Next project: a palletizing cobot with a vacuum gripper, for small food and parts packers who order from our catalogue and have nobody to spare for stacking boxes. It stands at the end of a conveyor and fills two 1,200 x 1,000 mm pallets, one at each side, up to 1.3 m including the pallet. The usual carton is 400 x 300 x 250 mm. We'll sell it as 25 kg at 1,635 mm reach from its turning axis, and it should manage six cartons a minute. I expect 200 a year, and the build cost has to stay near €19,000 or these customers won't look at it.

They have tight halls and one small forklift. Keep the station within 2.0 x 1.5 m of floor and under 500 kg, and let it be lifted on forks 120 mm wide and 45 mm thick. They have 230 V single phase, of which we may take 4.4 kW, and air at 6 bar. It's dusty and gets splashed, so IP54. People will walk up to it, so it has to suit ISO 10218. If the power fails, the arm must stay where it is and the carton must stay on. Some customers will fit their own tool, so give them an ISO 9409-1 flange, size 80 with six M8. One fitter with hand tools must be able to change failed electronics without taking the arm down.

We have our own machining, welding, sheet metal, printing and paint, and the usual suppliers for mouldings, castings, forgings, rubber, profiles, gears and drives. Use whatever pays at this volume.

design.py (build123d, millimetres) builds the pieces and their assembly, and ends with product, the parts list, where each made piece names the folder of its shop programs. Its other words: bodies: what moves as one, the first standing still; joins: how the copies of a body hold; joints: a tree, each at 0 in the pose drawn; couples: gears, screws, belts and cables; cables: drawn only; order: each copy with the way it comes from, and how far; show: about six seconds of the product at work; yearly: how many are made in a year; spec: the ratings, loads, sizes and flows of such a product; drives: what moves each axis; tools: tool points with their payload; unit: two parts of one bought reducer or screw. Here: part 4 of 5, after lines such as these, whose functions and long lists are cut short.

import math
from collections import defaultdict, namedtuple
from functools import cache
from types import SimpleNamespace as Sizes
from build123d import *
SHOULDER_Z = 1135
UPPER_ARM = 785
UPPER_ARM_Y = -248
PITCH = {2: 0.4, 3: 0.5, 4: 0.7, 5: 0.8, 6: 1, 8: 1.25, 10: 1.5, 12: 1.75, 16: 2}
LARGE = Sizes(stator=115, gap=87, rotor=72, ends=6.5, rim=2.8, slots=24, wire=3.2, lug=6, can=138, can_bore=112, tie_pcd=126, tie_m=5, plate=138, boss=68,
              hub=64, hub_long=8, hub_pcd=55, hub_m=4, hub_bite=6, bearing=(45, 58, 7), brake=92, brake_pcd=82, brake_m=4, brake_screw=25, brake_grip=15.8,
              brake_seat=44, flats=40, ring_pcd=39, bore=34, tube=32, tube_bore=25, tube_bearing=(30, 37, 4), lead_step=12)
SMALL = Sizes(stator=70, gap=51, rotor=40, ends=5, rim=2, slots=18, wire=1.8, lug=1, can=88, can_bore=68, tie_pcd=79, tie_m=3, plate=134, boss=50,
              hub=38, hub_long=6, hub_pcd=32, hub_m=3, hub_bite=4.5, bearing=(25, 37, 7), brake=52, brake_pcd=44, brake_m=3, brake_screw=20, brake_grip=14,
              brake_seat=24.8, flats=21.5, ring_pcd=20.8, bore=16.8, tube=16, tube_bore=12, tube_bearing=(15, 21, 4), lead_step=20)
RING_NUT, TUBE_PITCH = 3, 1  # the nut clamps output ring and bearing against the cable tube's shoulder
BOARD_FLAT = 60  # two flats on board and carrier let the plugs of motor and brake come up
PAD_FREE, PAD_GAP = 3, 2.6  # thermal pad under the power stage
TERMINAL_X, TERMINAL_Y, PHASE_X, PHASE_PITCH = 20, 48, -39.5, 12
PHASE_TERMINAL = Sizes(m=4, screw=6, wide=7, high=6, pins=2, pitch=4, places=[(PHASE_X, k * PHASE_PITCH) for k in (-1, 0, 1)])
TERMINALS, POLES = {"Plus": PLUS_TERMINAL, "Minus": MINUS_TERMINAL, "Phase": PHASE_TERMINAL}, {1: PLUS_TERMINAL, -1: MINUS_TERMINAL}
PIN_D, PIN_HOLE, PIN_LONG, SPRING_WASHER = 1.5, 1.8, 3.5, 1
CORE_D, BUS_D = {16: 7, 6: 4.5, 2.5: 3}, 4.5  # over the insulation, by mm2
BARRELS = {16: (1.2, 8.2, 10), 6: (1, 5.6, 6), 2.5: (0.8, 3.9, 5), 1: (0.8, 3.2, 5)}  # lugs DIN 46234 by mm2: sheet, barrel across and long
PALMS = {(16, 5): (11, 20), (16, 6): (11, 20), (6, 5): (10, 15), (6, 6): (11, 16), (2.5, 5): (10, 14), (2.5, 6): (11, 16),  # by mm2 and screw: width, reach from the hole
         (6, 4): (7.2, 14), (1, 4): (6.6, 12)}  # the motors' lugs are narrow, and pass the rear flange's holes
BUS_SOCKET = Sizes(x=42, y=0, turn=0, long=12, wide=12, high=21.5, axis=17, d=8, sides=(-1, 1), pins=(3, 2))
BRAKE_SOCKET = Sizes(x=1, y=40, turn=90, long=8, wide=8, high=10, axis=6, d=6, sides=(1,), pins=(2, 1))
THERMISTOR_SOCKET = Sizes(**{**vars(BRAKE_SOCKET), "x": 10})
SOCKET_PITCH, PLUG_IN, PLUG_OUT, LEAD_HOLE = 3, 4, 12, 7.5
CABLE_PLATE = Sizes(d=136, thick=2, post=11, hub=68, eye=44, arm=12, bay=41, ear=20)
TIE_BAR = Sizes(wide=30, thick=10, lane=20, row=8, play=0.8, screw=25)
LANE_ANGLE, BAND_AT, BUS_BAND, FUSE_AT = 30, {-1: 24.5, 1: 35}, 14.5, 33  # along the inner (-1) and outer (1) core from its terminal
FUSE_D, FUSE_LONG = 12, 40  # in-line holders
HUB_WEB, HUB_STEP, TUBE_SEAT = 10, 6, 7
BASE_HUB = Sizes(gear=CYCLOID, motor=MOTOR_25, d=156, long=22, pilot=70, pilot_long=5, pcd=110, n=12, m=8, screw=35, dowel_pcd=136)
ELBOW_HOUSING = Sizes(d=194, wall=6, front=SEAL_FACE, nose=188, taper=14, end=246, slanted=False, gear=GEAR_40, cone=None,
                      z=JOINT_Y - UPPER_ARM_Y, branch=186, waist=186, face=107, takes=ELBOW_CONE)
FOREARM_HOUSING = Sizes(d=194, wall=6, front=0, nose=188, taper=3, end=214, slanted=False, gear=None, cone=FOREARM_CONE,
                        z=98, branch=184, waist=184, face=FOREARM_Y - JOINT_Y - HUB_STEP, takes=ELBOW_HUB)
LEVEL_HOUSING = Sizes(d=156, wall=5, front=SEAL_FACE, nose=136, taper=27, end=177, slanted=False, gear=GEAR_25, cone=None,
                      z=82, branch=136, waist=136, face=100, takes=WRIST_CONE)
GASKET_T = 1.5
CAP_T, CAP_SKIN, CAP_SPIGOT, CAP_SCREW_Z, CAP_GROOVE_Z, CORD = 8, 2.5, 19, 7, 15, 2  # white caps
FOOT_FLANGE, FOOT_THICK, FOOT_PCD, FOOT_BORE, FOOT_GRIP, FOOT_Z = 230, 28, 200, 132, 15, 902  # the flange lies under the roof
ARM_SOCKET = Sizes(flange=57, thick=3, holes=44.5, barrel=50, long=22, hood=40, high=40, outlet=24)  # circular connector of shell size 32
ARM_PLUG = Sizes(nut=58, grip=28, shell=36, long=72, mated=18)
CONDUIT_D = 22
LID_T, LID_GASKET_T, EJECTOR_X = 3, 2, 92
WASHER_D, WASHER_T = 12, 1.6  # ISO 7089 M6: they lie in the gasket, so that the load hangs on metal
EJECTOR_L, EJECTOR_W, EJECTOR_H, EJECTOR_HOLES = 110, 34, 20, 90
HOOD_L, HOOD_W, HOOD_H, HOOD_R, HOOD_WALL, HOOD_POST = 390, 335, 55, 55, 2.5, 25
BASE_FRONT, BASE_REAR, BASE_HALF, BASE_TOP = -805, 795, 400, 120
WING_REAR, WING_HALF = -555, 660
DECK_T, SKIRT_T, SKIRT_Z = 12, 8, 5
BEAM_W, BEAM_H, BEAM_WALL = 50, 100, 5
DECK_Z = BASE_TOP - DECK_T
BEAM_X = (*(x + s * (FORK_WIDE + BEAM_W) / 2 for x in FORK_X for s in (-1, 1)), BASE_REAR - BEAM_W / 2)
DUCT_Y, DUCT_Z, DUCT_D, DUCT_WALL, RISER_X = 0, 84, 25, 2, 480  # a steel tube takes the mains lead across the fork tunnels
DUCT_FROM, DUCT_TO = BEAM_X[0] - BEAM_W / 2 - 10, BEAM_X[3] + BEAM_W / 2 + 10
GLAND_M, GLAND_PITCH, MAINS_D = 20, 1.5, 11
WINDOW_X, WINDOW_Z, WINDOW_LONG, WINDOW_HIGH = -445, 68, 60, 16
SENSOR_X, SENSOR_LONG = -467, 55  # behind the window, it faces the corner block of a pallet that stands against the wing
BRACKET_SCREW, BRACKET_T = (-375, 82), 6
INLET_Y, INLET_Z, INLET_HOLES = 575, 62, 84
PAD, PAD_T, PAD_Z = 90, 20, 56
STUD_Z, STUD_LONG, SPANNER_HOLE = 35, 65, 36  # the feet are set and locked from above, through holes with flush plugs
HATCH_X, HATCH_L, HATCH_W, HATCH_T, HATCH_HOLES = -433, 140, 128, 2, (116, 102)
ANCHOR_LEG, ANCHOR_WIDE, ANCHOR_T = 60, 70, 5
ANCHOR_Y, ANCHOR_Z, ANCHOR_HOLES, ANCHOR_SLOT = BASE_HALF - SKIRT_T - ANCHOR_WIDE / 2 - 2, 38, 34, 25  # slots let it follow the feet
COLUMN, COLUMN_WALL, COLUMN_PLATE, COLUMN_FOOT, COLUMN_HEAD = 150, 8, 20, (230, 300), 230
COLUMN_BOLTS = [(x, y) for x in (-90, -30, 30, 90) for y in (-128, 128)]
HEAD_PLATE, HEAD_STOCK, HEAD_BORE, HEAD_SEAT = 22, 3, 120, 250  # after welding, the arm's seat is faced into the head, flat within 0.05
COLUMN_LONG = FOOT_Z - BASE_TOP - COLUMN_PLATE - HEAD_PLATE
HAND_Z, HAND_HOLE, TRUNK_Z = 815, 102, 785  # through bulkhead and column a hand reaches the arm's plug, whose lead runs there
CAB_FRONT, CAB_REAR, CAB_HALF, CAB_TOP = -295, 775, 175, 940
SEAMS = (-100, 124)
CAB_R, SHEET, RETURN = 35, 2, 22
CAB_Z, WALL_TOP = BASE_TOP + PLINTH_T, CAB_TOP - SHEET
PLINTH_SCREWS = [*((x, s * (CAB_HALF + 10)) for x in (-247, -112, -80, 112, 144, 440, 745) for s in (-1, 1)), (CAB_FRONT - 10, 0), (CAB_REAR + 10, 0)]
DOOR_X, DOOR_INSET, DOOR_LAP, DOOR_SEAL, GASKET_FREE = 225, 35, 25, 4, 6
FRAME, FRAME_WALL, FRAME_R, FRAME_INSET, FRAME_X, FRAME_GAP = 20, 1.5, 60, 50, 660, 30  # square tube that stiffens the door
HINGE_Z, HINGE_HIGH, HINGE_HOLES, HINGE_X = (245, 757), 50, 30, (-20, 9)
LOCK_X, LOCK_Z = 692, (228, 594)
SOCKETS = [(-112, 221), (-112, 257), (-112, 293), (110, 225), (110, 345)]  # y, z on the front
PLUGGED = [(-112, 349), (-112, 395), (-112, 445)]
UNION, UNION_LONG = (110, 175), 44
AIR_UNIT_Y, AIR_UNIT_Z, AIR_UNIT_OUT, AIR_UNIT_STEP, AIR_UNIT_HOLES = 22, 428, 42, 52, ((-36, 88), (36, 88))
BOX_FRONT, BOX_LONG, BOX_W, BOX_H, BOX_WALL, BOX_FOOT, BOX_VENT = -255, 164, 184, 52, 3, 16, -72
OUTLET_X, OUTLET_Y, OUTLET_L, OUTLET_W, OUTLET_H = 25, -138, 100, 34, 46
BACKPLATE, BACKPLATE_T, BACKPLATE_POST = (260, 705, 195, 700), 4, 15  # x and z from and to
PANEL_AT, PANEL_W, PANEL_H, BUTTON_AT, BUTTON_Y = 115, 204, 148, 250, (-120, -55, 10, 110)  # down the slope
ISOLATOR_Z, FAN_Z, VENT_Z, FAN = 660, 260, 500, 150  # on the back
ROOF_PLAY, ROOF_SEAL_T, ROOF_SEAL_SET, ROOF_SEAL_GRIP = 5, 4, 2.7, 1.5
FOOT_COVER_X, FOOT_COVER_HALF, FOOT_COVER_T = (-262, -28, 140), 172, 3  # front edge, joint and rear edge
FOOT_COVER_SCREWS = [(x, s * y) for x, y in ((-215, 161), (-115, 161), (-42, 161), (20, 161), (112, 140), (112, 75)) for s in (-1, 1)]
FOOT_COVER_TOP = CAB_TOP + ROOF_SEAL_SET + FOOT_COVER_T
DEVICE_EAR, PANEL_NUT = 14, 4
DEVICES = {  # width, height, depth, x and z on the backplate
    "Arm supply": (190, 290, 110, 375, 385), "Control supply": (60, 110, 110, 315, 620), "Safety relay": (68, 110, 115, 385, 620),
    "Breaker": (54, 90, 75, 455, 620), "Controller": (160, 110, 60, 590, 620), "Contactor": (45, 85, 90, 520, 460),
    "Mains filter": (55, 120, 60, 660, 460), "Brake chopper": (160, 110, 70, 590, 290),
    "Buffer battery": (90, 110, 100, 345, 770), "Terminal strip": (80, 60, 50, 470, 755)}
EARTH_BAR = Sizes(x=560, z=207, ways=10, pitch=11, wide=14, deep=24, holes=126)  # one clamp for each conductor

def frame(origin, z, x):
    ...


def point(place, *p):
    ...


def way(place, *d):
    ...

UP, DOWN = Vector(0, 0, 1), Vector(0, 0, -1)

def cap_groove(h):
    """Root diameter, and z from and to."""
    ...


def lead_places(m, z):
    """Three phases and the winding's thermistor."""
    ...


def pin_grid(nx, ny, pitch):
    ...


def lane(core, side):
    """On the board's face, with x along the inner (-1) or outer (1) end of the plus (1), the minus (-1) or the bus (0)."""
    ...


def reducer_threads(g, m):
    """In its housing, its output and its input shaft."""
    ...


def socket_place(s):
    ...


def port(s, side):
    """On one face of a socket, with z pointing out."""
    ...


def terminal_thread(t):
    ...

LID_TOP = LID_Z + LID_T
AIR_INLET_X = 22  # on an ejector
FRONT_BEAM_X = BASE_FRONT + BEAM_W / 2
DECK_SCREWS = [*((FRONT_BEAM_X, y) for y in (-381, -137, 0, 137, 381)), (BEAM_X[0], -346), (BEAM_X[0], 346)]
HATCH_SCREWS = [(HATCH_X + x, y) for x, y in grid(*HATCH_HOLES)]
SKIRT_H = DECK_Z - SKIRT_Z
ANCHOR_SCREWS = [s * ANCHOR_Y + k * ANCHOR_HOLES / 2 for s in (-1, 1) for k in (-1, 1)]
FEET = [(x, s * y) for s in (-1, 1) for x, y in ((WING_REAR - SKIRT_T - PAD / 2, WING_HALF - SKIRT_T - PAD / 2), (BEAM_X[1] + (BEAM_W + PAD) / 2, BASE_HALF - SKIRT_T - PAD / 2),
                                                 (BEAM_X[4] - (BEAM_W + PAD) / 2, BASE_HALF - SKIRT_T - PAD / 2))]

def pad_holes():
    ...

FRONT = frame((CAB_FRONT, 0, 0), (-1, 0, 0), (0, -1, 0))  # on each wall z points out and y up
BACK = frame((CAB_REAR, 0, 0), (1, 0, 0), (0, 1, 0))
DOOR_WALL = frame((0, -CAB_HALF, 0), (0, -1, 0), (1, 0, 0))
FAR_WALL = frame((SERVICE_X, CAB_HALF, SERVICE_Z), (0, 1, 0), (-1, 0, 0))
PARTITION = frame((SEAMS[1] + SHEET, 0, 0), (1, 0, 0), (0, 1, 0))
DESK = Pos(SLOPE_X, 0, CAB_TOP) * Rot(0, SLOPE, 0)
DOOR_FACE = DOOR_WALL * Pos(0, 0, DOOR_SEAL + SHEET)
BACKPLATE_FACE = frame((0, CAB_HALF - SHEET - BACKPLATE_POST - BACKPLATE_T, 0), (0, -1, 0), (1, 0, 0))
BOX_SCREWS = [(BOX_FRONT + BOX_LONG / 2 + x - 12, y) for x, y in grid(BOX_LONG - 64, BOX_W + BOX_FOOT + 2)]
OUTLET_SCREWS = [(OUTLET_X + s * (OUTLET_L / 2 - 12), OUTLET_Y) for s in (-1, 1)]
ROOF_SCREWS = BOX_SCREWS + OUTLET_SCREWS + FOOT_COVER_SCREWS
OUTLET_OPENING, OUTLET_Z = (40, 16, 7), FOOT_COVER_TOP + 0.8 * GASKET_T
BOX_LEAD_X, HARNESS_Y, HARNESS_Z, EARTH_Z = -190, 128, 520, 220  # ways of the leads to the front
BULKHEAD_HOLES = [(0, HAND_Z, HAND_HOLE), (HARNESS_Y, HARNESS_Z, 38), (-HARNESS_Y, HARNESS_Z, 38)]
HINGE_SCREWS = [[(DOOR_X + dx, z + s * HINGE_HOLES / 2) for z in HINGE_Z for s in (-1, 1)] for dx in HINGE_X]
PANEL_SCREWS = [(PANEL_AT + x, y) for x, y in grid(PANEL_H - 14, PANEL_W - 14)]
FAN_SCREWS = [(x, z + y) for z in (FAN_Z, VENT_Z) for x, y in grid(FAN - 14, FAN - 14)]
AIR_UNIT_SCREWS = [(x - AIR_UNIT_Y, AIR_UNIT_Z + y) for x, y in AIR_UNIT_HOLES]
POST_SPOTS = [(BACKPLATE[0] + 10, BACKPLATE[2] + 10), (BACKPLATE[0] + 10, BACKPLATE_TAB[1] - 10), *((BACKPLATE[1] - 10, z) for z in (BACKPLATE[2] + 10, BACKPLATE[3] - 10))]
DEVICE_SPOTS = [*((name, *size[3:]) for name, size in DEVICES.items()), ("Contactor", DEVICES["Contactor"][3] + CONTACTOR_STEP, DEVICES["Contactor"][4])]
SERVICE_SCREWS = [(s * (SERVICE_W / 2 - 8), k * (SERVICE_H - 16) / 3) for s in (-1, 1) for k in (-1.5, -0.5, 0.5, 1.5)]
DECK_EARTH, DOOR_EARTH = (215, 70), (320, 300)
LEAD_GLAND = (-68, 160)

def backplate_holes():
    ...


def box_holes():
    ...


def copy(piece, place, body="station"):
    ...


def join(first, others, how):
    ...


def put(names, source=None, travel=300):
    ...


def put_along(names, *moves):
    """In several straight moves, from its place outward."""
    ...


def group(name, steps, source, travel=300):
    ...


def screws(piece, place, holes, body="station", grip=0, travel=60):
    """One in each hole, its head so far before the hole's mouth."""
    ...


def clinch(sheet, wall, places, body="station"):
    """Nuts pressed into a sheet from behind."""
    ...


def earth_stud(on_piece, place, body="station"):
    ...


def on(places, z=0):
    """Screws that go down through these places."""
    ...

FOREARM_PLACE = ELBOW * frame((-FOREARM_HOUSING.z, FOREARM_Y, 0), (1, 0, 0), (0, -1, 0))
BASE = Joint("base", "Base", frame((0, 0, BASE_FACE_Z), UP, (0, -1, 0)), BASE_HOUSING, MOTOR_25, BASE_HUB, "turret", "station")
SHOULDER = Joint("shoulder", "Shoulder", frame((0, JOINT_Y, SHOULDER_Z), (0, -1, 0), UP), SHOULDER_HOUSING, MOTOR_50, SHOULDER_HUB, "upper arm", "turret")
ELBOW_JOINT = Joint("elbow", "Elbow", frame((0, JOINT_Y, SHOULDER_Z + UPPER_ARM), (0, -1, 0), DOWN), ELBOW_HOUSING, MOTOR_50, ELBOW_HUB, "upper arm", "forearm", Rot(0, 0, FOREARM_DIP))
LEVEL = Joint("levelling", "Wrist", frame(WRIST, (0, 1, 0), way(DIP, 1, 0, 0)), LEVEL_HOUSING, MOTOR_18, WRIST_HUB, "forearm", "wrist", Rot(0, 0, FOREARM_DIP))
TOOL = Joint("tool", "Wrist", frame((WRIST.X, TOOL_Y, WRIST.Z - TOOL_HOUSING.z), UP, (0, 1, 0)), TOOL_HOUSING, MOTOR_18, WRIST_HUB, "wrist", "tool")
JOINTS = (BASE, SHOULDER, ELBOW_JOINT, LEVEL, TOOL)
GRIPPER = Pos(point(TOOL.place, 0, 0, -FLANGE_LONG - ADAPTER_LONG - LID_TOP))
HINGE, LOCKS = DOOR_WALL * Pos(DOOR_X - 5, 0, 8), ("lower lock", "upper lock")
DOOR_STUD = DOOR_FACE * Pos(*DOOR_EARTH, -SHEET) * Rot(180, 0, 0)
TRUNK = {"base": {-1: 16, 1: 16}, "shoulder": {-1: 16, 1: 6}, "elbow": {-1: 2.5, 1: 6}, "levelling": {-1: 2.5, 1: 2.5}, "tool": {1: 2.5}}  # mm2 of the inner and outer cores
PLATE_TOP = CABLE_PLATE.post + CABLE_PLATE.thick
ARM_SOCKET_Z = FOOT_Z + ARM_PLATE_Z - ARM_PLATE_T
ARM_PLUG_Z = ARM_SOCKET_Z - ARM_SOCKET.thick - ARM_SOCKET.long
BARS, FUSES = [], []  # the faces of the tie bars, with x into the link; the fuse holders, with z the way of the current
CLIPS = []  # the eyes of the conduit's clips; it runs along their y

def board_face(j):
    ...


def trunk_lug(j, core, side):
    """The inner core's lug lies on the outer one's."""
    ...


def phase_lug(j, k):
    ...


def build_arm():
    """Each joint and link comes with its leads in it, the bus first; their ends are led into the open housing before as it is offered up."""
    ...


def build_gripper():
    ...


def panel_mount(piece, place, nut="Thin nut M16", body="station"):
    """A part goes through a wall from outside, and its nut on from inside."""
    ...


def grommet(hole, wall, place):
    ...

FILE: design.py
def build_base():
    deck = copy("Deck", Pos(0, 0, DECK_Z))
    beams = [copy("Front beam", Pos(FRONT_BEAM_X, 0, DECK_Z)), *(copy("Rear beam" if x == BEAM_X[4] else "Cross beam", Pos(x, 0, DECK_Z)) for x in BEAM_X)]
    skirts = [copy("Side skirt", frame((0, y, 0), (0, -1, 0), (1, 0, 0))) for y in (SKIRT_T - BASE_HALF, BASE_HALF)]
    ends = [copy("Wing end", frame(((BASE_FRONT + WING_REAR) / 2, y, SKIRT_Z + SKIRT_H / 2), (0, -1, 0), (1, 0, 0))) for y in (SKIRT_T - WING_HALF, WING_HALF)]
    backs = [copy("Wing back", frame((WING_REAR, s * ((WING_HALF + BASE_HALF) / 2 - SKIRT_T), SKIRT_Z + SKIRT_H / 2), (-1, 0, 0), (0, 1, 0))) for s in (-1, 1)]
    pads = [copy("Foot pad", Pos(x, y, PAD_Z)) for x, y in FEET]
    duct = copy("Mains duct", frame((DUCT_FROM, DUCT_Y, DUCT_Z), (1, 0, 0), UP))
    join(deck, beams + skirts + ends + backs, "weld")  # MAG fillets, as all welds of the base and the column
    join(duct, beams[1:5], "weld")
    for k in (0, 1):
        join(skirts[k], beams[1:] + pads[3 * k + 1:3 * k + 3], "weld")
        join(ends[k], [beams[0], backs[k], pads[3 * k]], "weld")
    # the sunk screws only draw the deck down for welding
    steps = [put(deck), put(beams[1:5], DOWN), put(duct, (1, 0, 0), 800), put([beams[0], beams[5]], DOWN), *screws("Sunk screw M8x20", Pos(0, 0, BASE_TOP), on(DECK_SCREWS)),
             put(skirts + ends, DOWN), put(backs, DOWN), put(pads, DOWN), *earth_stud(deck, Pos(*DECK_EARTH, BASE_TOP))]
    for x, s in ((DUCT_FROM, -1), (DUCT_TO, 1)):
        bush = copy("Duct bush", frame((x, DUCT_Y, DUCT_Z), (s, 0, 0), UP))
        join(duct, bush, "press")
        steps += [put(bush, (s, 0, 0), 20)]
    for place in (frame((BASE_FRONT + BEAM_W, INLET_Y, INLET_Z), (1, 0, 0), UP), Pos(RISER_X, DUCT_Y, BASE_TOP)):
        steps += [put(copy("Mains gland", place), way(place, 0, 0, 1), 30)]
    rear = frame((BASE_REAR + ANCHOR_T, 0, 0), (1, 0, 0), (0, 1, 0))
    steps += [put([copy("Anchor angle", Pos(BASE_REAR, s * ANCHOR_Y, 0)) for s in (-1, 1)], (1, 0, 0)), put([copy("Washer M8", rear * Pos(y, ANCHOR_Z)) for y in ANCHOR_SCREWS], (1, 0, 0), 80),
              *screws("Cap screw M8x16", rear, on([(y, ANCHOR_Z) for y in ANCHOR_SCREWS], WASHER_T))]
    for x, y in FEET:  # each is set under load with a hexagon key, and locked with a socket spanner
        plug = copy("Deck plug", Pos(x, y, BASE_TOP))
        join(deck, plug, "press")
        steps += [put([copy(piece, Pos(x, y, STUD_Z)) for piece in ("Levelling stud", "Levelling base")], DOWN, 120), put(copy("Nut M16", Pos(x, y, PAD_Z + PAD_T)), UP, 60), put(plug, UP, 20)]
    for s in (-1, 1):
        skin, inward = frame((0, s * BASE_HALF, 0), (0, s, 0), (-s, 0, 0)), (0, -s, 0)
        eye = skin * Pos(-s * SENSOR_X, WINDOW_Z, -SKIRT_T)
        bracket = copy("Sensor bracket", frame((0, s * (BASE_HALF - SKIRT_T - BRACKET_T / 2) + BRACKET_T / 2, 0), (0, -1, 0), (1, 0, 0)))
        fitted = [put(bracket), put(copy("Pallet sensor", eye), inward, 30), put(copy("Thin nut M18", eye * Pos(0, 0, -BRACKET_T - PANEL_NUT)), inward, 60)]
        steps += [*group(bracket, fitted, DOWN, 120), *screws("Sunk screw M6x16", skin, on([(-s * BRACKET_SCREW[0], BRACKET_SCREW[1])]))]
    inlet = frame((BASE_FRONT, INLET_Y, INLET_Z), (-1, 0, 0), (0, 1, 0))
    steps += [put([copy(piece, inlet) for piece in ("Mains inlet", "Inlet ring", "Mains plug")], (-1, 0, 0), 40), *screws("Button screw M5x12", inlet, on([(s * INLET_HOLES / 2, 0) for s in (-1, 1)], 7))]
    hatch = [put(copy("Hatch", Pos(HATCH_X, 0, BASE_TOP))), grommet(12, HATCH_T, Pos(HATCH_X, 0, BASE_TOP))]
    steps += [*group("hatch", hatch, UP, 40), *screws("Button screw M4x10", Pos(0, 0, BASE_TOP), on(HATCH_SCREWS, HATCH_T))]
    return [{"group": "base", "steps": steps}, put("@base")]


def build_column():
    foot, head = copy("Column foot", Pos(0, 0, BASE_TOP)), copy("Column head", Pos(0, 0, FOOT_Z - HEAD_PLATE))
    tube = copy("Column", frame((0, -COLUMN / 2, BASE_TOP + COLUMN_PLATE + COLUMN_LONG / 2), (0, -1, 0), (1, 0, 0)))
    join(tube, [foot, head], "weld")
    return [*group("column", [put(foot), put(tube, UP), put(head, UP), grommet(HAND_HOLE, COLUMN_WALL, frame((COLUMN / 2 - COLUMN_WALL, 0, HAND_Z), (1, 0, 0), UP))], UP),
            *screws("Cap screw M10x30", Pos(0, 0, BASE_TOP), on(COLUMN_BOLTS, COLUMN_PLATE))]


def build_cabinet():
    here, toward = Pos(0, 0, 0), (0, -1, 0)
    plinth, cowl, far, near = copy("Plinth", Pos(0, 0, BASE_TOP)), copy("Cowl", here), copy("Far side", here), copy("Door side", here)
    middles = [copy("Middle panel", Pos(sum(SEAMS) / 2, 0, 0) * Rot(0, 0, turn)) for turn in (0, 180)]
    bulkhead, roofs = copy("Bulkhead", PARTITION), [copy("Front roof", Pos(0, 0, WALL_TOP)), copy("Rear roof", here)]
    posts = [copy("Weld post", BACKPLATE_FACE * Pos(x, z, -BACKPLATE_T - BACKPLATE_POST)) for x, z in POST_SPOTS]
    join(plinth, [cowl, far, near, *middles], "weld")  # all seams of the shell are TIG welded from end to end, so that it is tight
    join(bulkhead, [far, near], "weld")
    join(roofs[0], [cowl, *middles, roofs[1]], "weld")
    for middle, side in zip(middles, (far, near)):
        join(middle, [cowl, side], "weld")
    join(roofs[1], [far, near], "weld")
    join(far, posts, "weld")
    steps = [put(plinth), put(far, UP), *group("door side", [put(near), clinch(near, DOOR_WALL, HINGE_SCREWS[0])], UP, 900), put(posts, toward, 40),
             *group("bulkhead", [put(bulkhead), *earth_stud(bulkhead, PARTITION * Pos(0, EARTH_Z, SHEET))], UP, 900), put(middles, UP),
             *group("cowl", [put(cowl), clinch(cowl, FRONT, AIR_UNIT_SCREWS), clinch(cowl, FAR_WALL, SERVICE_SCREWS)], UP, 900),
             *group("rear roof", [put(roofs[1]), clinch(roofs[1], DESK, PANEL_SCREWS), clinch(roofs[1], BACK, FAN_SCREWS)], UP, 900),
             *group("front roof", [put(roofs[0]), clinch(roofs[0], Pos(0, 0, CAB_TOP), ROOF_SCREWS)], UP)]
    steps = [{"group": "shell", "steps": steps}, put("@shell")]

    steps += [grommet(d, SHEET, PARTITION * Pos(y, z)) for y, z, d in BULKHEAD_HOLES] + panel_mount("Cable gland", Pos(BOX_LEAD_X, 0, CAB_TOP))
    for y, z in SOCKETS:
        steps += panel_mount("Signal socket", FRONT * Pos(-y, z))
    steps += panel_mount("Air union", FRONT * Pos(-UNION[0], UNION[1])) + panel_mount("Cable gland", FRONT * Pos(*LEAD_GLAND))
    steps += [step for y, z in PLUGGED for step in panel_mount("Guard socket", FRONT * Pos(-y, z))]
    plugs = [copy("Guard plug", FRONT * Pos(-y, z)) for y, z in PLUGGED]
    air = FRONT * Pos(-AIR_UNIT_Y, AIR_UNIT_Z)
    upright_on = [air * frame((x, y, AIR_UNIT_OUT), (0, 1, 0), (1, 0, 0)) for x, y in ((0, -26), (AIR_UNIT_STEP, -26), (0, 26))]
    unit = [put(copy("Air unit body", air)), put([copy("Air bowl", place) for place in upright_on[:2]], DOWN, 30), put(copy("Air unit bracket", air), UP, 30),
            put(copy("Air knob", upright_on[2]), UP, 30), put(copy("Air valve", air * frame((-22, 0, AIR_UNIT_OUT), (-1, 0, 0), (0, 1, 0))), (0, 1, 0), 30),
            put(copy("Hose coupling", air * frame((-62, 0, AIR_UNIT_OUT), (-1, 0, 0), (0, 1, 0))), (0, 1, 0), 30)]
    steps += [put(plugs, (-1, 0, 0), 40), *group("air unit", unit, (-1, 0, 0), 100), *screws("Button screw M4x8", FRONT, on(AIR_UNIT_SCREWS, 3))]
    seat = FAR_WALL * Pos(0, 0, 0.8 * GASKET_T)
    steps += [put(copy("Service gasket", FAR_WALL), (0, 1, 0), 20), put(copy("Service cover", seat), (0, 1, 0), 20), *screws("Button screw M4x8", seat, on(SERVICE_SCREWS, SHEET))]
    for piece, y in zip(("Release button", "Start button", "Reset button", "Stop button"), BUTTON_Y):
        steps += panel_mount(piece, DESK * Pos(BUTTON_AT, y), "Thin nut M22")
    steps += panel_mount("Isolator", BACK * Pos(0, ISOLATOR_Z), "Thin nut M22")
    steps += [put(copy("Touch panel", DESK * Pos(PANEL_AT, 0)), way(DESK, 0, 0, 1), 60), *screws("Button screw M4x10", DESK, on(PANEL_SCREWS, 6)),
              put([copy("Filter fan", BACK * Pos(0, FAN_Z)), copy("Outlet filter", BACK * Pos(0, VENT_Z))], (1, 0, 0), 80), *screws("Button screw M4x10", BACK, on(FAN_SCREWS, 6))]

    wired = [put(copy("Backplate", BACKPLATE_FACE * Pos(0, 0, -BACKPLATE_T))), put([copy(name, BACKPLATE_FACE * Pos(x, z)) for name, x, z in DEVICE_SPOTS], toward, 40),
             put(copy("Earth bar", BACKPLATE_FACE * Pos(EARTH_BAR.x, EARTH_BAR.z)), toward, 40), *screws("Button screw M4x8", BACKPLATE_FACE * Pos(0, 0, -BACKPLATE_T), backplate_holes(), grip=3, travel=130)]
    steps += [*group("backplate", wired, toward, 450), *screws("Button screw M6x12", BACKPLATE_FACE, on(POST_SPOTS), travel=400)]

    door, gasket = copy("Door", DOOR_FACE * Pos(0, 0, -SHEET), "door"), copy("Door gasket", DOOR_WALL * Pos(0, 0, DOOR_SEAL - GASKET_FREE), "door")
    leaves = [copy(piece, HINGE * Pos(0, z), body) for z in HINGE_Z for piece, body in (("Hinge frame leaf", "station"), ("Hinge door leaf", "door"))]
    locks = [step for z in LOCK_Z for step in panel_mount("Lock body", DOOR_FACE * Pos(LOCK_X, z), "Thin nut M22", "door")]
    stiffener = copy("Door frame", DOOR_FACE * Pos(0, 0, -SHEET - FRAME / 2), "door")
    join(door, stiffener, "weld")  # stitched
    join(door, gasket, "glue")
    steps += group("door", [put(door), put(stiffener, (0, 1, 0), 30), clinch(door, DOOR_FACE, HINGE_SCREWS[1], "door"), *earth_stud(door, DOOR_STUD, "door"), put(gasket, (0, 1, 0), 20), *locks, put(leaves, toward, 30),
                            *screws("Button screw M4x10", DOOR_FACE, on(HINGE_SCREWS[1], 11 - DOOR_SEAL - SHEET), "door")], toward, 60)
    steps += [*screws("Button screw M4x12", DOOR_WALL, on(HINGE_SCREWS[0], 8)), put([copy("Lock tongue", DOOR_FACE * Pos(LOCK_X, z), name) for name, z in zip(LOCKS, LOCK_Z)], (0, 1, 0), 30)]
    return [*group("cabinet", steps, UP, 900), *screws("Button screw M5x12", Pos(0, 0, CAB_Z), on(PLINTH_SCREWS), travel=20)]


def build_foot_covers():
    halves = [copy("Roof seal", place) for place in (Pos(0, 0, CAB_TOP), Pos(0, 0, CAB_TOP + ROOF_SEAL_T) * Rot(180, 0, 0))]
    join(*halves, "glue")
    covers = [put_along([copy(f"{name} foot cover", Pos(0, 0, FOOT_COVER_TOP - FOOT_COVER_T))], UP * 25, (s * 200, 0, 0)) for name, s in (("Front", -1), ("Rear", 1))]
    return [*(put(half, (0, s, 0), 200) for half, s in zip(halves, (-1, 1))), *covers, *screws("Button screw M4x12", Pos(0, 0, FOOT_COVER_TOP), on(FOOT_COVER_SCREWS))]


def build_roof_fittings():
    roof, box = Pos(0, 0, FOOT_COVER_TOP), Pos(BOX_FRONT, 0, FOOT_COVER_TOP)
    faces = [box * frame((x, 0, BOX_H / 2), (s, 0, 0), (0, s, 0)) for x, s in ((0, -1), (BOX_LONG, 1))]
    lids = [copy(piece, face) for piece, face in zip(("Box front", "Box back"), faces)]
    ported = group("box front", [put(lids[0]), *panel_mount("Teach socket", faces[0] * Pos(0, 0, SHEET))], (-1, 0, 0), 40)
    vented = group("box back", [put(lids[1]), *panel_mount("Vent plug", faces[1] * Pos(BOX_VENT, 0, SHEET))], (1, 0, 0), 40)
    closed = [put(copy("Top box", box)), *ported, *vented, *screws("Button screw M4x10", box, box_holes()[:8], grip=SHEET)]
    return [{"group": "top box", "steps": closed}, put_along("@top box", UP * 30, (-250, 0, 0)), *screws("Button screw M4x16", roof, on(BOX_SCREWS, BOX_WALL))]


def build_outlet():
    return [put(copy("Outlet gasket", Pos(OUTLET_X, OUTLET_Y, FOOT_COVER_TOP)), UP, 30), put_along([copy("Air outlet", Pos(OUTLET_X, OUTLET_Y, OUTLET_Z))], UP * 20, (0, -60, 0)),
            *screws("Cap screw M4x20", Pos(0, 0, OUTLET_Z), on(OUTLET_SCREWS, 8))]


ORDER = build_base() + build_column() + build_cabinet() + build_arm() + build_roof_fittings() + build_gripper()


# ================================================================ Cables and hoses
CABLES = []
RED, DARK, BROWN, PALE_BLUE, EARTH, GREY, BUS, PALE = "red plastic", "black rubber", "brown plastic", "#3d8fd8 plastic", "#9ac820 plastic", "grey plastic", "#6a3fa0 plastic", "#dcdcd8 plastic"


def via(body, place, *points):
    return [(body, point(place, *p)) for p in points]


def fixed(*points):
    return [("station", Vector(*p)) for p in points]


def lay(d, finish, stops):
    CABLES.append({"d": d, "finish": finish, "through": [[body, [round(v, 2) for v in p], [round(v, 4) for v in heading.normalized()]] for body, p, heading in stops]})


def wire(d, finish, spots, r=0):
    """Straight from corner to corner, and round each with radius r."""
    stops = [(*spots[0], spots[1][1] - spots[0][1])]
    for (_, a), (body, b), (_, c) in zip(spots, spots[1:], spots[2:]):
        before, after = (b - a).normalized(), (c - b).normalized()
        leg = max((r or 4 * d) * math.tan(math.radians(before.get_angle(after)) / 2), 2)
        stops += [(body, b - before * leg, before), (body, b + after * leg, after)] if before.get_angle(after) > 1 else [(body, b, after)]
    lay(d, finish, [*stops, (*spots[-1], spots[-1][1] - spots[-2][1])])


def hose(d, finish, spots):
    """In one smooth line through the spots; a third entry is the heading there."""
    points = [Vector(*s[1]) for s in spots]
    chords = [(b - a).normalized() for a, b in zip(points, points[1:])]
    stops = [(s[0], p, Vector(*s[2]) if len(s) > 2 else a + b) for s, p, a, b in zip(spots, points, [chords[0], *chords], [*chords, chords[-1]])]
    lay(d, finish, stops)
    return stops


def coil(body, centre, across, r, quarters, start=0, rise=5):
    across = Vector(*across).normalized()
    axis = UP.cross(across)
    spokes = [DOWN.rotate(Axis((0, 0, 0), axis), -90 * k) for k in range(start, start + quarters + 1)]
    return [(body, Vector(*centre) + spoke * r + axis * (rise * k / 2), spoke.cross(axis)) for k, spoke in enumerate(spokes)]


# ---------------------------------------------------------------- In the arm
def from_plug(j, s, side, out):
    """From the back of a socket's plug, so far out."""
    return via(j.stator, board_face(j) * socket_place(s) * port(s, side), (0, 0, PLUG_OUT), (0, 0, PLUG_OUT + out))


def lug_mouth(area, m):
    return PALMS[area, m][1], 0, BARRELS[area][1] / 2


def from_board(j, core, side, x):
    """From a core's lug or plug, through its tie, and level on to this x."""
    if not core:
        return from_plug(j, BUS_SOCKET, side, abs(x - BUS_SOCKET.x) - BUS_SOCKET.long / 2 - PLUG_OUT)
    area, line = TRUNK[j.name][side], lane(core, side)
    high = PLATE_TOP + CORE_D[area] / 2
    tied = [(BAND_AT[side], 0, high)] * (side > 0)
    return via(j.stator, trunk_lug(j, core, side), lug_mouth(area, POLES[core].m)) + via(j.stator, board_face(j) * line, *tied, ((x - TERMINAL_X) / way(line, 1, 0, 0).X, 0, high))


def through_tube(j, core, r, turn=0):
    """From the front of a joint's cable tube to the board; the cores are laid up by this turn, r off the axis, and lie close together at the rear, where they bend clear of the mouth."""
    end = from_board(j, core, -1, 1.5 if core else -3)
    front, rear = -5 - (BASE_HUB.long + BASE_HUB.pilot_long if j is BASE else HUB_WEB), j.housing.gear.back + j.motor.board_z - 30
    twist = [(j.output, point(j.place * Rot(0, 0, turn * (1 - k / 3)), 0 if core else -0.8 * r, core * r, front + (rear - front) * k / 3)) for k in range(3)]
    return twist + [(j.stator, end[-1][1] - way(j.place, 0, 0, 1) * 50)] + end[::-1]

def to_branch(j, core, y, fuse=None):
    """From the board, or from the fuse on it, past the motor into the branch."""
    h = j.housing
    x = max(h.d / 2 - h.wall - 11, 75)
    start = via(j.stator, fuse, (0, 0, FUSE_LONG), (0, 0, FUSE_LONG + 14.5), (-20, 0, FUSE_LONG + 14.5)) if fuse else from_board(j, core, 1, x)
    return start + via(j.stator, j.place, (x, y, h.z))


def over_bar(body, k, core, d):
    """Across a tie bar, into the link."""
    return via(body, BARS[k], *((s * (TIE_BAR.wide / 2 + 6), core * TIE_BAR.lane, d / 2) for s in (-1, 1)))


def terminal(name, side, x, layer, k=0):
    """From a terminal on the upper (1) or lower (-1) step of a device out to a layer of the wiring."""
    _, x0, z0 = [spot for spot in DEVICE_SPOTS if spot[0] == name][k]
    high, deep = DEVICES[name][1:3]
    return via("station", BACKPLATE_FACE * Pos(x0 + x, z0 + side * (high / 2 - 11)), (0, 0, deep - 20), (0, 0, BACKPLATE_FACE.position.Y - layer))


def to_arm_plug(source, x, y):
    """From the backplate through both hand holes, and up into the arm's plug."""
    _, start = source[-1]
    return source + fixed((start.X, start.Y, TRUNK_Z + x - 2 * y), (260, y, TRUNK_Z + x), (x, y, TRUNK_Z + x), (x, y, ARM_PLUG_Z + ARM_PLUG.mated - ARM_PLUG.long))


def in_foot(y):
    """From the socket's clamp in one loose turn, which winds and unwinds as the base turns."""
    turn = ((ARM_SOCKET.hood / 2, 0, 0), (44, 0, 0), (44, 45, 8), (-45, 45, 30), (-45, -52, 55), (0, -52, 66), (0, y, 70))
    return via("station", Pos(0, 0, ARM_SOCKET_Z + ARM_SOCKET.outlet - y), *turn)


PHASES = (DARK, "yellow plastic", RED)
WIDE_LAY, NARROW_LAY = 7.5, 4  # from the middle of the trunk to each core
for s, finish in ((1, RED), (0, BUS), (-1, DARK)):  # torsion cable; in each cable tube the three lie in a braided sleeve, which is not drawn
    wide, narrow, (thick, middle, thin) = WIDE_LAY * s, NARROW_LAY * s, (d if s else BUS_D for d in CORE_D.values())
    wire(thick, finish, to_arm_plug(terminal("Brake chopper", 1, -40 + 2 * wide, -100 + wide) if s else terminal("Terminal strip", -1, 30, -100), 0, wide), 21)
    wire(thick, finish, in_foot(wide) + through_tube(BASE, s, WIDE_LAY, 90), 21)
    wire(thick, finish, to_branch(BASE, s, wide) + through_tube(SHOULDER, s, WIDE_LAY, 180), 21)
    upper = over_bar("upper arm", 0, s, middle) + via("upper arm", Pos(0, UPPER_ARM_Y, SHOULDER_Z), (0, s * TIE_BAR.lane, UPPER_ARM / 2)) + over_bar("upper arm", 1, s, middle)[::-1]
    wire(middle, finish, to_branch(SHOULDER, s, 2 * wide, fuse=FUSES[0] if s > 0 else None) + upper + to_branch(ELBOW_JOINT, s, 2 * wide)[::-1], 14)
    out = through_tube(ELBOW_JOINT, s, NARROW_LAY)[::-1] + via("forearm", FOREARM_PLACE, (0, wide, FOREARM_HOUSING.z + narrow))
    fore = over_bar("forearm", 3, s, thin)[::-1] + to_branch(LEVEL, s, 2 * wide)[::-1]
    bend = 3.1 * thin
    if s > 0:
        hose(middle, finish, [(*spot, way(FUSES[0], 0, 0, 1)) for spot in from_board(SHOULDER, s, 1, 0)[:1] + via("upper arm", FUSES[0], (0, 0, 0))])
        wire(thin, finish, out + via("forearm", FUSES[1], (0, 0, -15), (0, 0, 0)), bend)
        wire(thin, finish, via("forearm", FUSES[1], (0, 0, FUSE_LONG), (0, 0, FUSE_LONG + 15)) + fore, bend)
    else:
        wire(thin, finish, out + over_bar("forearm", 2, s, thin) + fore, bend)
    wire(thin, finish, through_tube(LEVEL, s, NARROW_LAY, 90)[::-1] + to_branch(TOOL, s, 1.5 * narrow)[::-1], bend)


def up_to_board(j, end, d, finish, start):
    """Out between the carrier's legs, up past its flat, and over to the lug or plug."""
    back = j.place * Pos(0, 0, j.housing.gear.back)
    x, y, _ = point(back.inverse(), end[1][1])
    wire(d, finish, via(j.stator, back, *start, (x, y, j.motor.brake_z + 18)) + end[::-1], 3.1 * d)


def past_flat(j, s, d):
    return from_plug(j, s, 1, BOARD_FLAT + 2.5 * d - s.y - s.long / 2 - PLUG_OUT)


for j in JOINTS:
    m = j.motor
    *phases, probe = [[tuple(p), (p.X, p.Y, m.brake_z + 6)] for p in lead_places(m, m.can_z - 3)]
    mouth = lug_mouth(m.lug, PHASE_TERMINAL.m)
    for k, finish in enumerate(PHASES):
        up_to_board(j, via(j.stator, phase_lug(j, k), mouth, (BOARD_FLAT + PHASE_X + 2.5 * m.wire, *mouth[1:])), m.wire, finish, phases[k])
    up_to_board(j, past_flat(j, THERMISTOR_SOCKET, 1.8), 1.8, PALE, probe)
    up_to_board(j, past_flat(j, BRAKE_SOCKET, 2), 2, GREY, [(BRAKE_SOCKET.x, math.sqrt((m.brake / 2) ** 2 - BRAKE_SOCKET.x ** 2), m.brake_z + 12)])


# ---------------------------------------------------------------- In the cabinet
def behind(place, deep, layer=50):
    """From the back of a part in a wall, a little way in."""
    return via("station", place, (0, 0, -deep), (0, 0, -deep - layer))


def pair(d, finishes, a, b, layer):
    for x, finish in zip((-7, 7), finishes):
        wire(d, finish, terminal(*a[:2], a[2] + x, layer + x / 2, *a[3:]) + terminal(*b[:2], b[2] + x, layer + x / 2, *b[3:])[::-1])


def earth(k, layer):
    """From a clamp of the earth bar out to a layer of the wiring."""
    b = EARTH_BAR
    return via("station", BACKPLATE_FACE * Pos(b.x, b.z) * Pos(*pin_grid(b.ways, 1, b.pitch)[k]), (0, 0, b.deep - 2), (0, 0, BACKPLATE_FACE.position.Y - layer))


MAINS, DIRECT = (BROWN, PALE_BLUE), (RED, DARK)
ISOLATOR, STUD = BACK * Pos(0, ISOLATOR_Z), PARTITION * Pos(0, EARTH_Z, SHEET + 20) * Rot(180, 0, 180)
wire(MAINS_D, DARK, fixed((BASE_FRONT, INLET_Y, INLET_Z), (-690, INLET_Y, INLET_Z), (-690, DUCT_Y, DUCT_Z), (DUCT_TO + 10, DUCT_Y, DUCT_Z), (RISER_X, DUCT_Y, DUCT_Z - 16), (RISER_X, DUCT_Y, ISOLATOR_Z))
     + behind(ISOLATOR, 55)[:1], 34)
for y, finish in zip((-5, 5), MAINS):
    wire(4, finish, via("station", ISOLATOR, (y, 10, -45), (y, 45, -45)) + terminal("Breaker", 1, -2 * y, 12 + y)[::-1])
wire(4, EARTH, via("station", ISOLATOR, (10, -10, -55), (10, -10, -75), (10, EARTH_BAR.z - ISOLATOR_Z, -75)) + earth(9, 0)[::-1])
for k, name, side, x, layer in ((8, "Mains filter", -1, 20, -36), (5, "Control supply", 1, -22, -42), (4, "Arm supply", -1, -80, -30)):
    wire(4, EARTH, earth(k, layer) + terminal(name, side, x, layer)[::-1])
wire(CORE_D[16], EARTH, to_arm_plug(earth(7, -118), 8, 0), 21)
wire(CORE_D[16], EARTH, earth(6, -52) + terminal("Arm supply", -1, 28, -52)[::-1])  # earths the minus, at this one point
wire(4, EARTH, earth(2, -76) + fixed((240, -76, EARTH_Z)) + behind(STUD, 0)[::-1])
wire(4, EARTH, earth(0, 24) + fixed((300, 24, EARTH_BAR.z), (*DECK_EARTH, EARTH_BAR.z), (*DECK_EARTH, BASE_TOP + 20)))
hose(4, EARTH, [(*earth(1, 0)[0], (0, -1, 0)), (*earth(1, 0)[1], (0, -1, 0)), ("station", (440, -60, 190), (-1, 0, 0)), ("station", (290, -65, 185)), ("station", (250, -100, 185)), ("station", (275, -125, 215)),
                ("door", point(DOOR_STUD, -15, 25, 50)), ("door", point(DOOR_STUD, 0, 0, 20), (0, -1, 0))])  # hangs in a loop, so that the door opens
pair(4, MAINS, ("Breaker", -1, 0), ("Mains filter", 1, 0), 20)
pair(4, MAINS, ("Mains filter", -1, -12), ("Contactor", -1, 0, 1), 30)
pair(4, MAINS, ("Contactor", 1, 0, 1), ("Contactor", 1, 0), 36)
pair(4, MAINS, ("Contactor", -1, 0), ("Arm supply", 1, 60), 22)
pair(3, MAINS, ("Mains filter", -1, 4), ("Control supply", 1, 8), -20)
pair(7, DIRECT, ("Arm supply", -1, 50), ("Brake chopper", -1, -50), 18)
pair(2.5, DIRECT, ("Control supply", -1, 15), ("Buffer battery", -1, -25), -48)
pair(2.5, DIRECT, ("Buffer battery", -1, 25), ("Controller", 1, -60), -48)
wire(3, DARK, terminal("Control supply", -1, -27, -4) + terminal("Arm supply", -1, 75, -4)[::-1])  # joins the minus of both supplies
wire(4, BUS, terminal("Controller", 1, -74, 26) + terminal("Terminal strip", -1, 10, 26)[::-1])
wire(4, GREY, terminal("Safety relay", 1, 28, 20) + terminal("Terminal strip", -1, -20, 20)[::-1])
for name, x, y in (("Buffer battery", 20, -5), ("Terminal strip", 0, 5)):
    wire(2.5, RED, terminal(name, 1, x, BUTTON_Y[0] + y - 10) + behind(DESK * Pos(BUTTON_AT, BUTTON_Y[0] + y), 47, 30)[::-1])
pair(2.5, DIRECT, ("Control supply", -1, -15), ("Safety relay", -1, -8), 24)
for k in (0, 1):
    wire(4, GREY, terminal("Safety relay", -1, 10 + 6 * k, -14 - 5 * k) + terminal("Contactor", 1, 17, -14 - 5 * k, k)[::-1])
wire(4, GREY, terminal("Safety relay", 1, -12, -56) + terminal("Controller", 1, -40, -56)[::-1])
wire(4, GREY, terminal("Control supply", -1, 0, -64) + fixed((640, -64, FAN_Z + 59)) + behind(BACK * Pos(0, FAN_Z + 59), 45, 40)[::-1])
for k, (name, x, y) in enumerate((("Controller", 20, BUTTON_Y[1]), ("Safety relay", 2, BUTTON_Y[2]), ("Safety relay", 14, BUTTON_Y[3]))):
    wire(4, GREY, terminal(name, 1, x, -70 - 6 * k) + behind(DESK * Pos(BUTTON_AT, y), 47, 30)[::-1])
wire(5, GREY, terminal("Controller", 1, 0, -40) + behind(DESK * Pos(PANEL_AT, 0), 32)[::-1])


def to_front(k, side, rank, safe=False):
    """From the controller, or from the safety relay, through a hole in the bulkhead, and past the column."""
    layer, z = (-120 if side < 0 else -84) - rank * 4.5, HARNESS_Z + 4.5 * rank
    start = terminal("Safety relay", 1, -31 + 4.5 * k, layer) if safe else terminal("Controller", -1, -55 + 8 * k, layer)
    bend = [] if side < 0 else fixed((225, start[1][1].Y, z), (225, HARNESS_Y, z))
    return start + (fixed((300, -HARNESS_Y, z)) if side < 0 else bend) + fixed((80, side * HARNESS_Y, z))


for side in (-1, 1):
    for rank, (y, z) in enumerate([spot for spot in SOCKETS + PLUGGED if spot[0] * side > 0]):
        guard = (y, z) in PLUGGED
        wire(4, GREY, to_front(rank - 3 if guard else rank + 7 * (side > 0), side, rank - 3, guard)
             + fixed((-130 - 9 * rank, side * HARNESS_Y, HARNESS_Z + 4.5 * (rank - 3)), (-130 - 9 * rank, y, z)) + behind(FRONT * Pos(-y, z), 22)[:1])
wire(4, GREY, to_front(6, -1, 3) + fixed((OUTLET_X + 10, -HARNESS_Y, HARNESS_Z + 13.5), (OUTLET_X + 10, OUTLET_Y, 800), (OUTLET_X + 10, OUTLET_Y, OUTLET_Z)))
for k, rank, y, safe in ((9, 2, -2, False), (3, 3, 2, True)):  # teach socket: data, and the pendant's stop button and enabling switch
    wire(4, GREY, to_front(k, 1, rank, safe) + fixed((BOX_LEAD_X, HARNESS_Y, HARNESS_Z + 4.5 * rank), (BOX_LEAD_X, y, 800), (BOX_LEAD_X, y, CAB_TOP + 42),
                                                     (BOX_FRONT + 30, y, FOOT_COVER_TOP + BOX_H / 2), (BOX_FRONT + 12 - SHEET, y, FOOT_COVER_TOP + BOX_H / 2)), 12)
for k, s in enumerate((-1, 1)):  # pallet sensors: under the deck, up through the hatch, and in at the gland
    y, z = 2 * s - LEAD_GLAND[0], LEAD_GLAND[1]
    wire(3.5, DARK, to_front(10 + k, 1, k - 0.5) + fixed((-200, HARNESS_Y, HARNESS_Z + 4.5 * (k - 0.5)), (-200, y, z), (-350, y, z), (-395, y - 20, z + 30), (HATCH_X, 2 * s, z + 30),
                                                         (HATCH_X, 2 * s, DUCT_Z + 10), (SENSOR_X, s * 120, DUCT_Z + 10), (SENSOR_X, s * 280, WINDOW_Z), (SENSOR_X, s * (BASE_HALF - SKIRT_T - SENSOR_LONG), WINDOW_Z)))

# ---------------------------------------------------------------- Air
AIR_X, HOSE_X = CAB_FRONT - AIR_UNIT_OUT, CAB_FRONT - 74
hose(8, DARK, [("station", (AIR_X, AIR_UNIT_Y - AIR_UNIT_STEP - 22, AIR_UNIT_Z), (0, -1, 0)), ("station", (AIR_X - 6, -96, AIR_UNIT_Z - 40), (0, 0, -1)),
               *coil("station", (HOSE_X, 5, 402), (0, 1, 0), 96, 11, rise=4), ("station", (HOSE_X - 22, -72, 260)), ("station", (HOSE_X - 22, 0, 142)),
               ("station", (HOSE_X - 22, 70, 142)), ("station", (CAB_FRONT - UNION_LONG, *UNION), (1, 0, 0)), ("station", (CAB_FRONT - UNION_LONG + 10, *UNION), (1, 0, 0))])
wire(8, PALE_BLUE, behind(FRONT * Pos(-UNION[0], UNION[1]), 24, 120) + fixed((CAB_FRONT + 144, OUTLET_Y, 680), (OUTLET_X - 10, OUTLET_Y, 680), (OUTLET_X - 10, OUTLET_Y, OUTLET_Z)))


def clipped(body, eye, s=1):
    return body, eye.position, way(eye, 0, s, 0)


CONDUIT_END, OUTWARD = Vector(-1048, -218, 1908), Vector(-1, 0.1, 0.1).normalized()
BIGHT_Z = CAB_TOP + CONDUIT_D / 2 + 1
BIGHT = [("station", (OUTLET_X + OUTLET_L / 2, OUTLET_Y, OUTLET_Z + OUTLET_H / 2), (1, 0, 0)), ("station", (150, -113, BIGHT_Z + 6), (0.7, 0.7, -0.1)),  # lies loose on the roof, and pays out as the base turns
         ("station", (200, -25, BIGHT_Z), (0.42, 0.9, 0)), ("station", (270, 20, BIGHT_Z), (1, 0, 0)), ("station", (346, -56, BIGHT_Z), (0, -1, 0)), ("station", (300, -145, BIGHT_Z + 3), (-0.65, -0.75, 0.1))]
# 630 hang free between the clips on forearm and tool housing; the levelling axis takes up 530 at the end of its range
WRIST_LOOP = [("forearm", (-735, -98, 1866)), ("forearm", (-720, -53, 1745)), ("forearm", (-750, 18, 1722)), ("wrist", (-810, 45, 1755)), ("wrist", (-868, -16, 1807))]
WRAP = (((-240, -34.5, 1995), (-0.93, -0.33, 0.17)), ((-285, -48, 2000), (-0.97, -0.24, 0.01)))  # tape against chafing
CONDUIT = hose(CONDUIT_D, "#14171f plastic", [  # corrugated, with two air tubes and two valve cables inside; drawn smooth
    *BIGHT, ("turret", (238, -228, 975)), ("turret", (226, -315, 1015)), ("turret", (236, -350, 1105)),
    ("upper arm", (212, -328, 1200)), clipped("upper arm", CLIPS[0], -1), ("upper arm", (175, -180, 1275)), ("upper arm", (135, -160, 1365)), ("upper arm", (125, -195, 1490)),
    ("upper arm", (140, -262, 1620)), ("upper arm", (125, -255, 1710)), clipped("upper arm", CLIPS[1]), ("upper arm", (-20, -140, 1725)), ("upper arm", (-105, -128, 1652)),
    ("forearm", (-236, -110, 1609)), ("forearm", (-345, -88, 1640)), ("forearm", (-355, -25, 1725)), ("forearm", (-258, 76, 1814)), ("forearm", (-148, 102, 1930)), clipped("forearm", CLIPS[2]),
    ("forearm", (-285, -48, 2000)), ("forearm", (-459, -60, 1982)), clipped("forearm", CLIPS[3], -1), *WRIST_LOOP,
    clipped("wrist", CLIPS[4]), ("wrist", (-972, -221, 1876), (-0.7, -0.2, 0.7)), ("wrist", CONDUIT_END, OUTWARD)])
ORDER += [put(copy("Conduit end", Plane(CONDUIT_END, z_dir=OUTWARD).location, "wrist"), OUTWARD, 30)]
for body, p, heading in (CONDUIT[len(BIGHT):][k] for k in (0, 1, 2, 7, 8, 12, 13, 14, 19, 20, -2)):  # cable ties: bands that ride on the conduit
    turns = [Plane(p, z_dir=heading).location * Rot(0, 0, 90 * k) for k in range(5)]
    lay(3.5, "white plastic", [(body, point(turn, CONDUIT_D / 2 + 0.5, 0, 0), way(turn, 0, 1, 0)) for turn in turns])
lay(CONDUIT_D + 3, PALE, [("forearm", Vector(p), Vector(heading)) for p, heading in WRAP])


def from_conduit(k):
    """Out of the conduit's end sleeve, round a loop, and down toward the gripper."""
    aside = Vector(0, 5 * (k % 2) - 2.5, 5 * (k // 2) - 2.5) * 2
    return [("wrist", CONDUIT_END + OUTWARD * 16 + aside, OUTWARD), ("wrist", Vector(-1092, -178, 1912) + aside), ("wrist", Vector(-1052, -138, 1922 - 12 * k) + aside), ("wrist", Vector(-975, -172, 1866 - 9 * k) + aside)]


def to_ejector(s, x, high):
    return "tool", point(GRIPPER, s * (EJECTOR_X + x), 0, LID_TOP + EJECTOR_H + high), DOWN


hose(8, PALE, [*from_conduit(0), ("tool", (-965, -245, 1780)), *coil("tool", (-935, -300, 1712), (0.86, -0.51, 0), 68, 6, -1), ("tool", (-905, -275, 1770)), ("tool", (-945, -228, 1720)), to_ejector(-1, AIR_INLET_X, 14)])
hose(8, PALE, [*from_conduit(1), ("tool", (-950, -225, 1770)), *coil("tool", (-915, -278, 1700), (0.86, -0.51, 0), 52, 9, -1), ("tool", (-830, -300, 1672)), ("tool", (-755, -245, 1700)), to_ejector(1, AIR_INLET_X, 14)])
hose(4, PALE, [*from_conduit(2), ("tool", (-950, -135, 1740)), *coil("tool", (-1005, -105, 1680), (-0.86, 0.51, 0), 32, 7, -1), ("tool", (-965, -170, 1690)), to_ejector(-1, AIR_INLET_X - 15, 12)])
hose(4, PALE, [*from_conduit(3), ("tool", (-905, -160, 1740)), ("tool", (-800, -165, 1705)), ("tool", (-745, -205, 1680)), to_ejector(1, AIR_INLET_X - 15, 12)])


# ================================================================ The product
BLACK, DECK_GREY, NAVY, BLUE, WHITE = "#141416 paint", "#2b2d34 paint", "#131b36 paint", "#2233b0 paint", "#e9e7e2 paint"
STEEL, SHEET_STEEL, ALLOY, CAST, BENDS = "mild steel S235", "steel DC01", "aluminium 6061-T6", "aluminium A356", "aluminium 5052-H32"
PIECES = {}


def made(material, finish, *names):
    PIECES.update({name: {"folder": name.lower().replace(" ", "_"), "material": material, "finish": finish} for name in names})


def bought(name, what, material, finish, grams, threads=(), **more):
    PIECES[name] = {"bought": what, "material": material, "finish": finish, "grams": grams, **({"threads": list(threads)} if threads else {}), **more}


def thread(male, d, pitch, z0, z1):
    return {"male": male, "d": d, "pitch": pitch, "from": [0, 0, z0], "to": [0, 0, z1]}


def listed(holes):
    return [{"male": False, "d": h.m, "pitch": h.pitch, "from": list(h.at), "to": list(h.at + h.along * h.thread)} for h in holes]


made(STEEL, DECK_GREY, "Deck", "Hatch")
made(STEEL, BLACK, "Side skirt", "Wing end", "Wing back", "Foot pad", "Front beam", "Cross beam", "Rear beam", "Anchor angle", "Mains duct", "Sensor bracket", "Door frame", "Column", "Column foot", "Column head", "Plinth")
made(SHEET_STEEL, BLACK, "Cowl", "Middle panel", "Far side", "Door side", "Bulkhead", "Front roof", "Rear roof", "Door", "Service cover")
made("galvanised steel DX51D", "zinc steel", "Backplate")
made("foam", "black rubber", "Door gasket", "Roof seal")  # closed-cell EPDM
made("rubber NBR", "black rubber", "Cover gasket", "Chamber gasket", "Service gasket", "Outlet gasket")
made("structural steel S355", BLACK, "Conduit stay")
made("aluminium 6063-T6", BLACK, "Top box")
made(BENDS, BLACK, "Box front", "Box back")
made(BENDS, "black anodised", "Chamber lid")
made(BENDS, BLUE, "Elbow sleeve", "Forearm sleeve", "Levelling sleeve", "Tool sleeve")
made(CAST, BLACK, "Arm foot", "Base housing", "Shoulder housing")
made(CAST, WHITE, "Elbow housing", "Forearm housing", "Levelling housing", "Tool housing")
made(CAST, "#cfd0d2 paint", "Joint cover")
made(ALLOY, WHITE, "Elbow cap", "Wrist cap")
made(ALLOY, NAVY, "Upper arm tube", "Forearm tube", "Elbow cone", "Forearm cone", "Wrist cone")
made(ALLOY, BLACK, "Shoulder cone", "Tool adapter")
made(ALLOY, "black anodised", "Vacuum chamber")
made(ALLOY, "aluminium", *(f"{size} motor can" for size in ("Medium", "Long", "Small")), *(f"{kit} {part}" for kit in ("Large", "Small") for part in ("rear flange", "board carrier")),
     *(f"{size} cable tube" for size in ("Base", "Shoulder", "Elbow", "Wrist")))
made("aluminium 7075-T6", "aluminium", "Shoulder hub", "Elbow hub", "Wrist hub")
made("aluminium 7075-T6", NAVY, "Tool flange")
made("steel C45", "blackened steel", "Base hub")
made("alloy steel 42CrMo4", "blackened steel", *(f"{size} rotor shaft" for size in ("Medium", "Long", "Small")))
made("stainless steel 304", "stainless steel", "Upper arm collar", "Forearm collar")
made("ABS", "#2f45c0 plastic", "Gripper hood")
made("ABS", "#d9c9a6 plastic", "Hood rim")
made("FR4", "green", "Driver board")
made("acetal (POM)", "white plastic", "Cable plate", "Fuse plate", "Upper arm tie bar", "Forearm tie bar")
made("stainless steel 304", "stainless steel", *(f"{kit} {part} shim" for kit in ("Large", "Small") for part in ("motor", "output")))
made("galvanised steel DX51D", "zinc steel", "Connector plate")
made(SHEET_STEEL, BLACK, "Front foot cover", "Rear foot cover")
PIECES["Foot pad"]["threads"] = listed(pad_holes())

# Reducers and motors; ratio, rated and peak N m at the joint, degrees a second.
# Each rating is at most the reducer's limit, and at most the motor's torque x ratio x 0.8 (cycloidal) or 0.75 (strain wave); no peak takes more than the board's 75 A.
RATINGS = {"base": (100, 320, 900, 130), "shoulder": (160, 1050, 1650, 90), "elbow": (120, 586, 802, 120), "levelling": (100, 87, 204, 180), "tool": (100, 87, 204, 180)}
CYCLOIDAL = "cycloidal reducer, hollow unit 190 with angular contact bearings, 1050 N m rated, 2500 N m peak, 2500 N m tilting"
STRAIN_WAVE = "strain wave reducer, high-torque hollow unit {} with crossed roller bearing, {} N m rated, {} N m peak"
for j, unit, grams in ((BASE, CYCLOIDAL, (8200, 2500, 490)), (SHOULDER, CYCLOIDAL, (8200, 2500, 490)), (ELBOW_JOINT, STRAIN_WAVE.format(40, 586, 802), (5240, 1500, 460)),
                       (LEVEL, STRAIN_WAVE.format(25, 87, 204), (1428, 420, 200))):
    g = j.housing.gear
    for part, weight, holes in zip(("housing", "output", "input"), grams, reducer_threads(g, j.motor)):
        bought(f"{j.size} reducer {part}", f"{unit}, {RATINGS[j.name][0]} to 1, bore {g.bore}", "alloy steel", "steel", weight, listed(holes))
    if j is not BASE:
        bought(f"{j.size} V-ring", f"V-ring seal V-{round(j.hub.d, -1)}L, NBR, fitted width 8", "rubber NBR", "black rubber", round(j.hub.d / 8))
for size, rating, grams in (("Medium", "115 x 25, 4.3 N m, 12 N m peak, 48 V 25 A, 2400 rpm", (549, 185, 367)), ("Long", "115 x 50, 8.2 N m, 23 N m peak, 48 V 47 A, 2400 rpm", (1097, 185, 683)),
                            ("Small", "70 x 18, 1.25 N m, 3.5 N m peak, 48 V 10 A, 3000 rpm", (161, 55, 112))):
    for part, material, finish, weight in zip(("stator", "winding", "rotor"), ("laminated silicon steel", "copper, potted", "steel ring with neodymium magnets"), ("steel", "copper", "nickel"), grams):
        bought(f"{size} {part}", f"frameless torque motor {rating}, with thermistor", material, finish, weight)
for kit, m, bearing, tube_bearing, brake, grams in (("Large", LARGE, "6809-2RS 45 x 58 x 7", "6706-2RS 30 x 37 x 4", "10 N m, 24 V 12 W", (16, 24, 560, 70)),
                                                    ("Small", SMALL, "6805-2RS 25 x 37 x 7", "6702-2RS 15 x 21 x 4", "1.5 N m, 24 V 6 W", (8, 14, 170, 20))):
    journal = m.tube_bearing[0]
    for part, weight in zip(("inner", "outer"), grams):
        bought(f"{kit} bearing {part}", f"ball bearing {bearing}", "bearing steel", "steel", weight)
        bought(f"{kit} tube bearing {part}", f"ball bearing {tube_bearing}", "bearing steel", "steel", journal // 7)
    for part, finish, weight in zip(("body", "disc"), ("zinc steel", "dark grey"), grams[2:]):
        bought(f"{kit} brake {part}", f"hollow spring-applied joint brake {brake}", "steel", finish, weight)
    bought(f"{kit} motor encoder ring", f"magnetic encoder ring 60, 17 bit, for a shaft end of {m.brake_seat}", "aluminium with a magnetic track", "dark grey", 28)
    bought(f"{kit} output encoder ring", f"magnetic absolute encoder ring 60, 20 bit, with collar, bore {journal}", "aluminium with a magnetic track", "dark grey", 32)
    bought(f"{kit} ring nut", f"self-locking ring nut M{journal} x {TUBE_PITCH} with face holes", "brass", "brass", journal // 3, [thread(False, journal, TUBE_PITCH, RING_NUT, 0)])
bought("Motor read head", "encoder read head for a board, 17 bit, 3.3 V", "epoxy", "black plastic", 1)
bought("Output read head", "absolute encoder read head for a board, 20 bit, 3.3 V", "epoxy", "black plastic", 1)
for names, what, finish, grams in ((("Bus socket", "Bus plug"), "feed-through socket with keyed, latching plugs of 8 mm, moulded onto their cable: 6 x 3 A", "yellow plastic", (5, 2)),
                                   (("Brake socket", "Brake plug"), "socket with a keyed, latching plug of 6 mm, coding A: 2 x 3 A", "white plastic", (1, 0.6)),
                                   (("Thermistor socket", "Thermistor plug"), "socket with a keyed, latching plug of 6 mm, coding B: 2 x 3 A", "grey plastic", (1, 0.6))):
    for name, weight in zip(names, grams):
        bought(name, what, "PA6-GF30", finish, weight)
for (name, t), amps in zip(TERMINALS.items(), ("85 A", "85 A", "50 A, 80 A peak")):
    bought(f"{name} terminal", f"solder-in screw terminal M{t.m} with {t.pins ** 2} pins, {amps}", "brass", "tin", round(t.wide ** 2 * t.high / 135), listed(terminal_thread(t)))
    bought(f"Terminal screw M{t.m}", f"terminal screw M{t.m} with captive conical spring washer", "steel", "zinc steel", t.m - 2.5, [thread(True, t.m, PITCH[t.m], 0, SPRING_WASHER - t.screw)])
for area, m in PALMS:
    bought(f"Cable lug {area}xM{m}", f"crimp ring terminal {'with narrow palm' if m == PHASE_TERMINAL.m else 'DIN 46234'} for {area} mm2 and a stud of {m}, with shrink sleeve", "copper", "tin", 0.5 + area / 5)
bought("Board standoff", f"male-female hexagon standoff M3 x {CABLE_PLATE.post} + 8", "brass", "nickel", 2, [thread(True, 3, 0.5, 0, -8), thread(False, 3, 0.5, CABLE_PLATE.post, CABLE_PLATE.post - 9)])
for name, grams in (("Arm socket", 170), ("Arm plug", 190)):
    bought(name, "keyed circular bayonet connector with cable clamps: 2 x 80 A 48 V, 6 x 5 A, and a leading earth contact bonded to the shell", "aluminium", "nickel", grams)
for name, amps in (("Elbow fuse", 40), ("Wrist fuse", 20)):
    bought(name, f"in-line fuse holder with fuse {amps} A, 58 V DC", "PA6", "black plastic", 10)
bought("Gap pad", f"insulating thermal gap pad {PAD_FREE} mm, 6 W/mK, die-cut, adhesive on one side", "silicone rubber", "#c9a0b4 plastic", 20)
bought("Hood standoff", f"male-female hexagon standoff M4 x {HOOD_POST} + 10", "brass", "nickel", 9, [thread(True, 4, 0.7, 0, -10), thread(False, 4, 0.7, HOOD_POST, HOOD_POST - 9)])
for size, h in (("Elbow", ELBOW_HOUSING), ("Wrist", LEVEL_HOUSING)):
    PIECES[f"{size} cap seal"] = {"bought": f"ORING {cap_groove(h)[0]:g}x{CORD}"}
bought("Conduit clip", f"P-clip for corrugated conduit {CONDUIT_D}", "PA6", "#d8d8d8 plastic", 5)
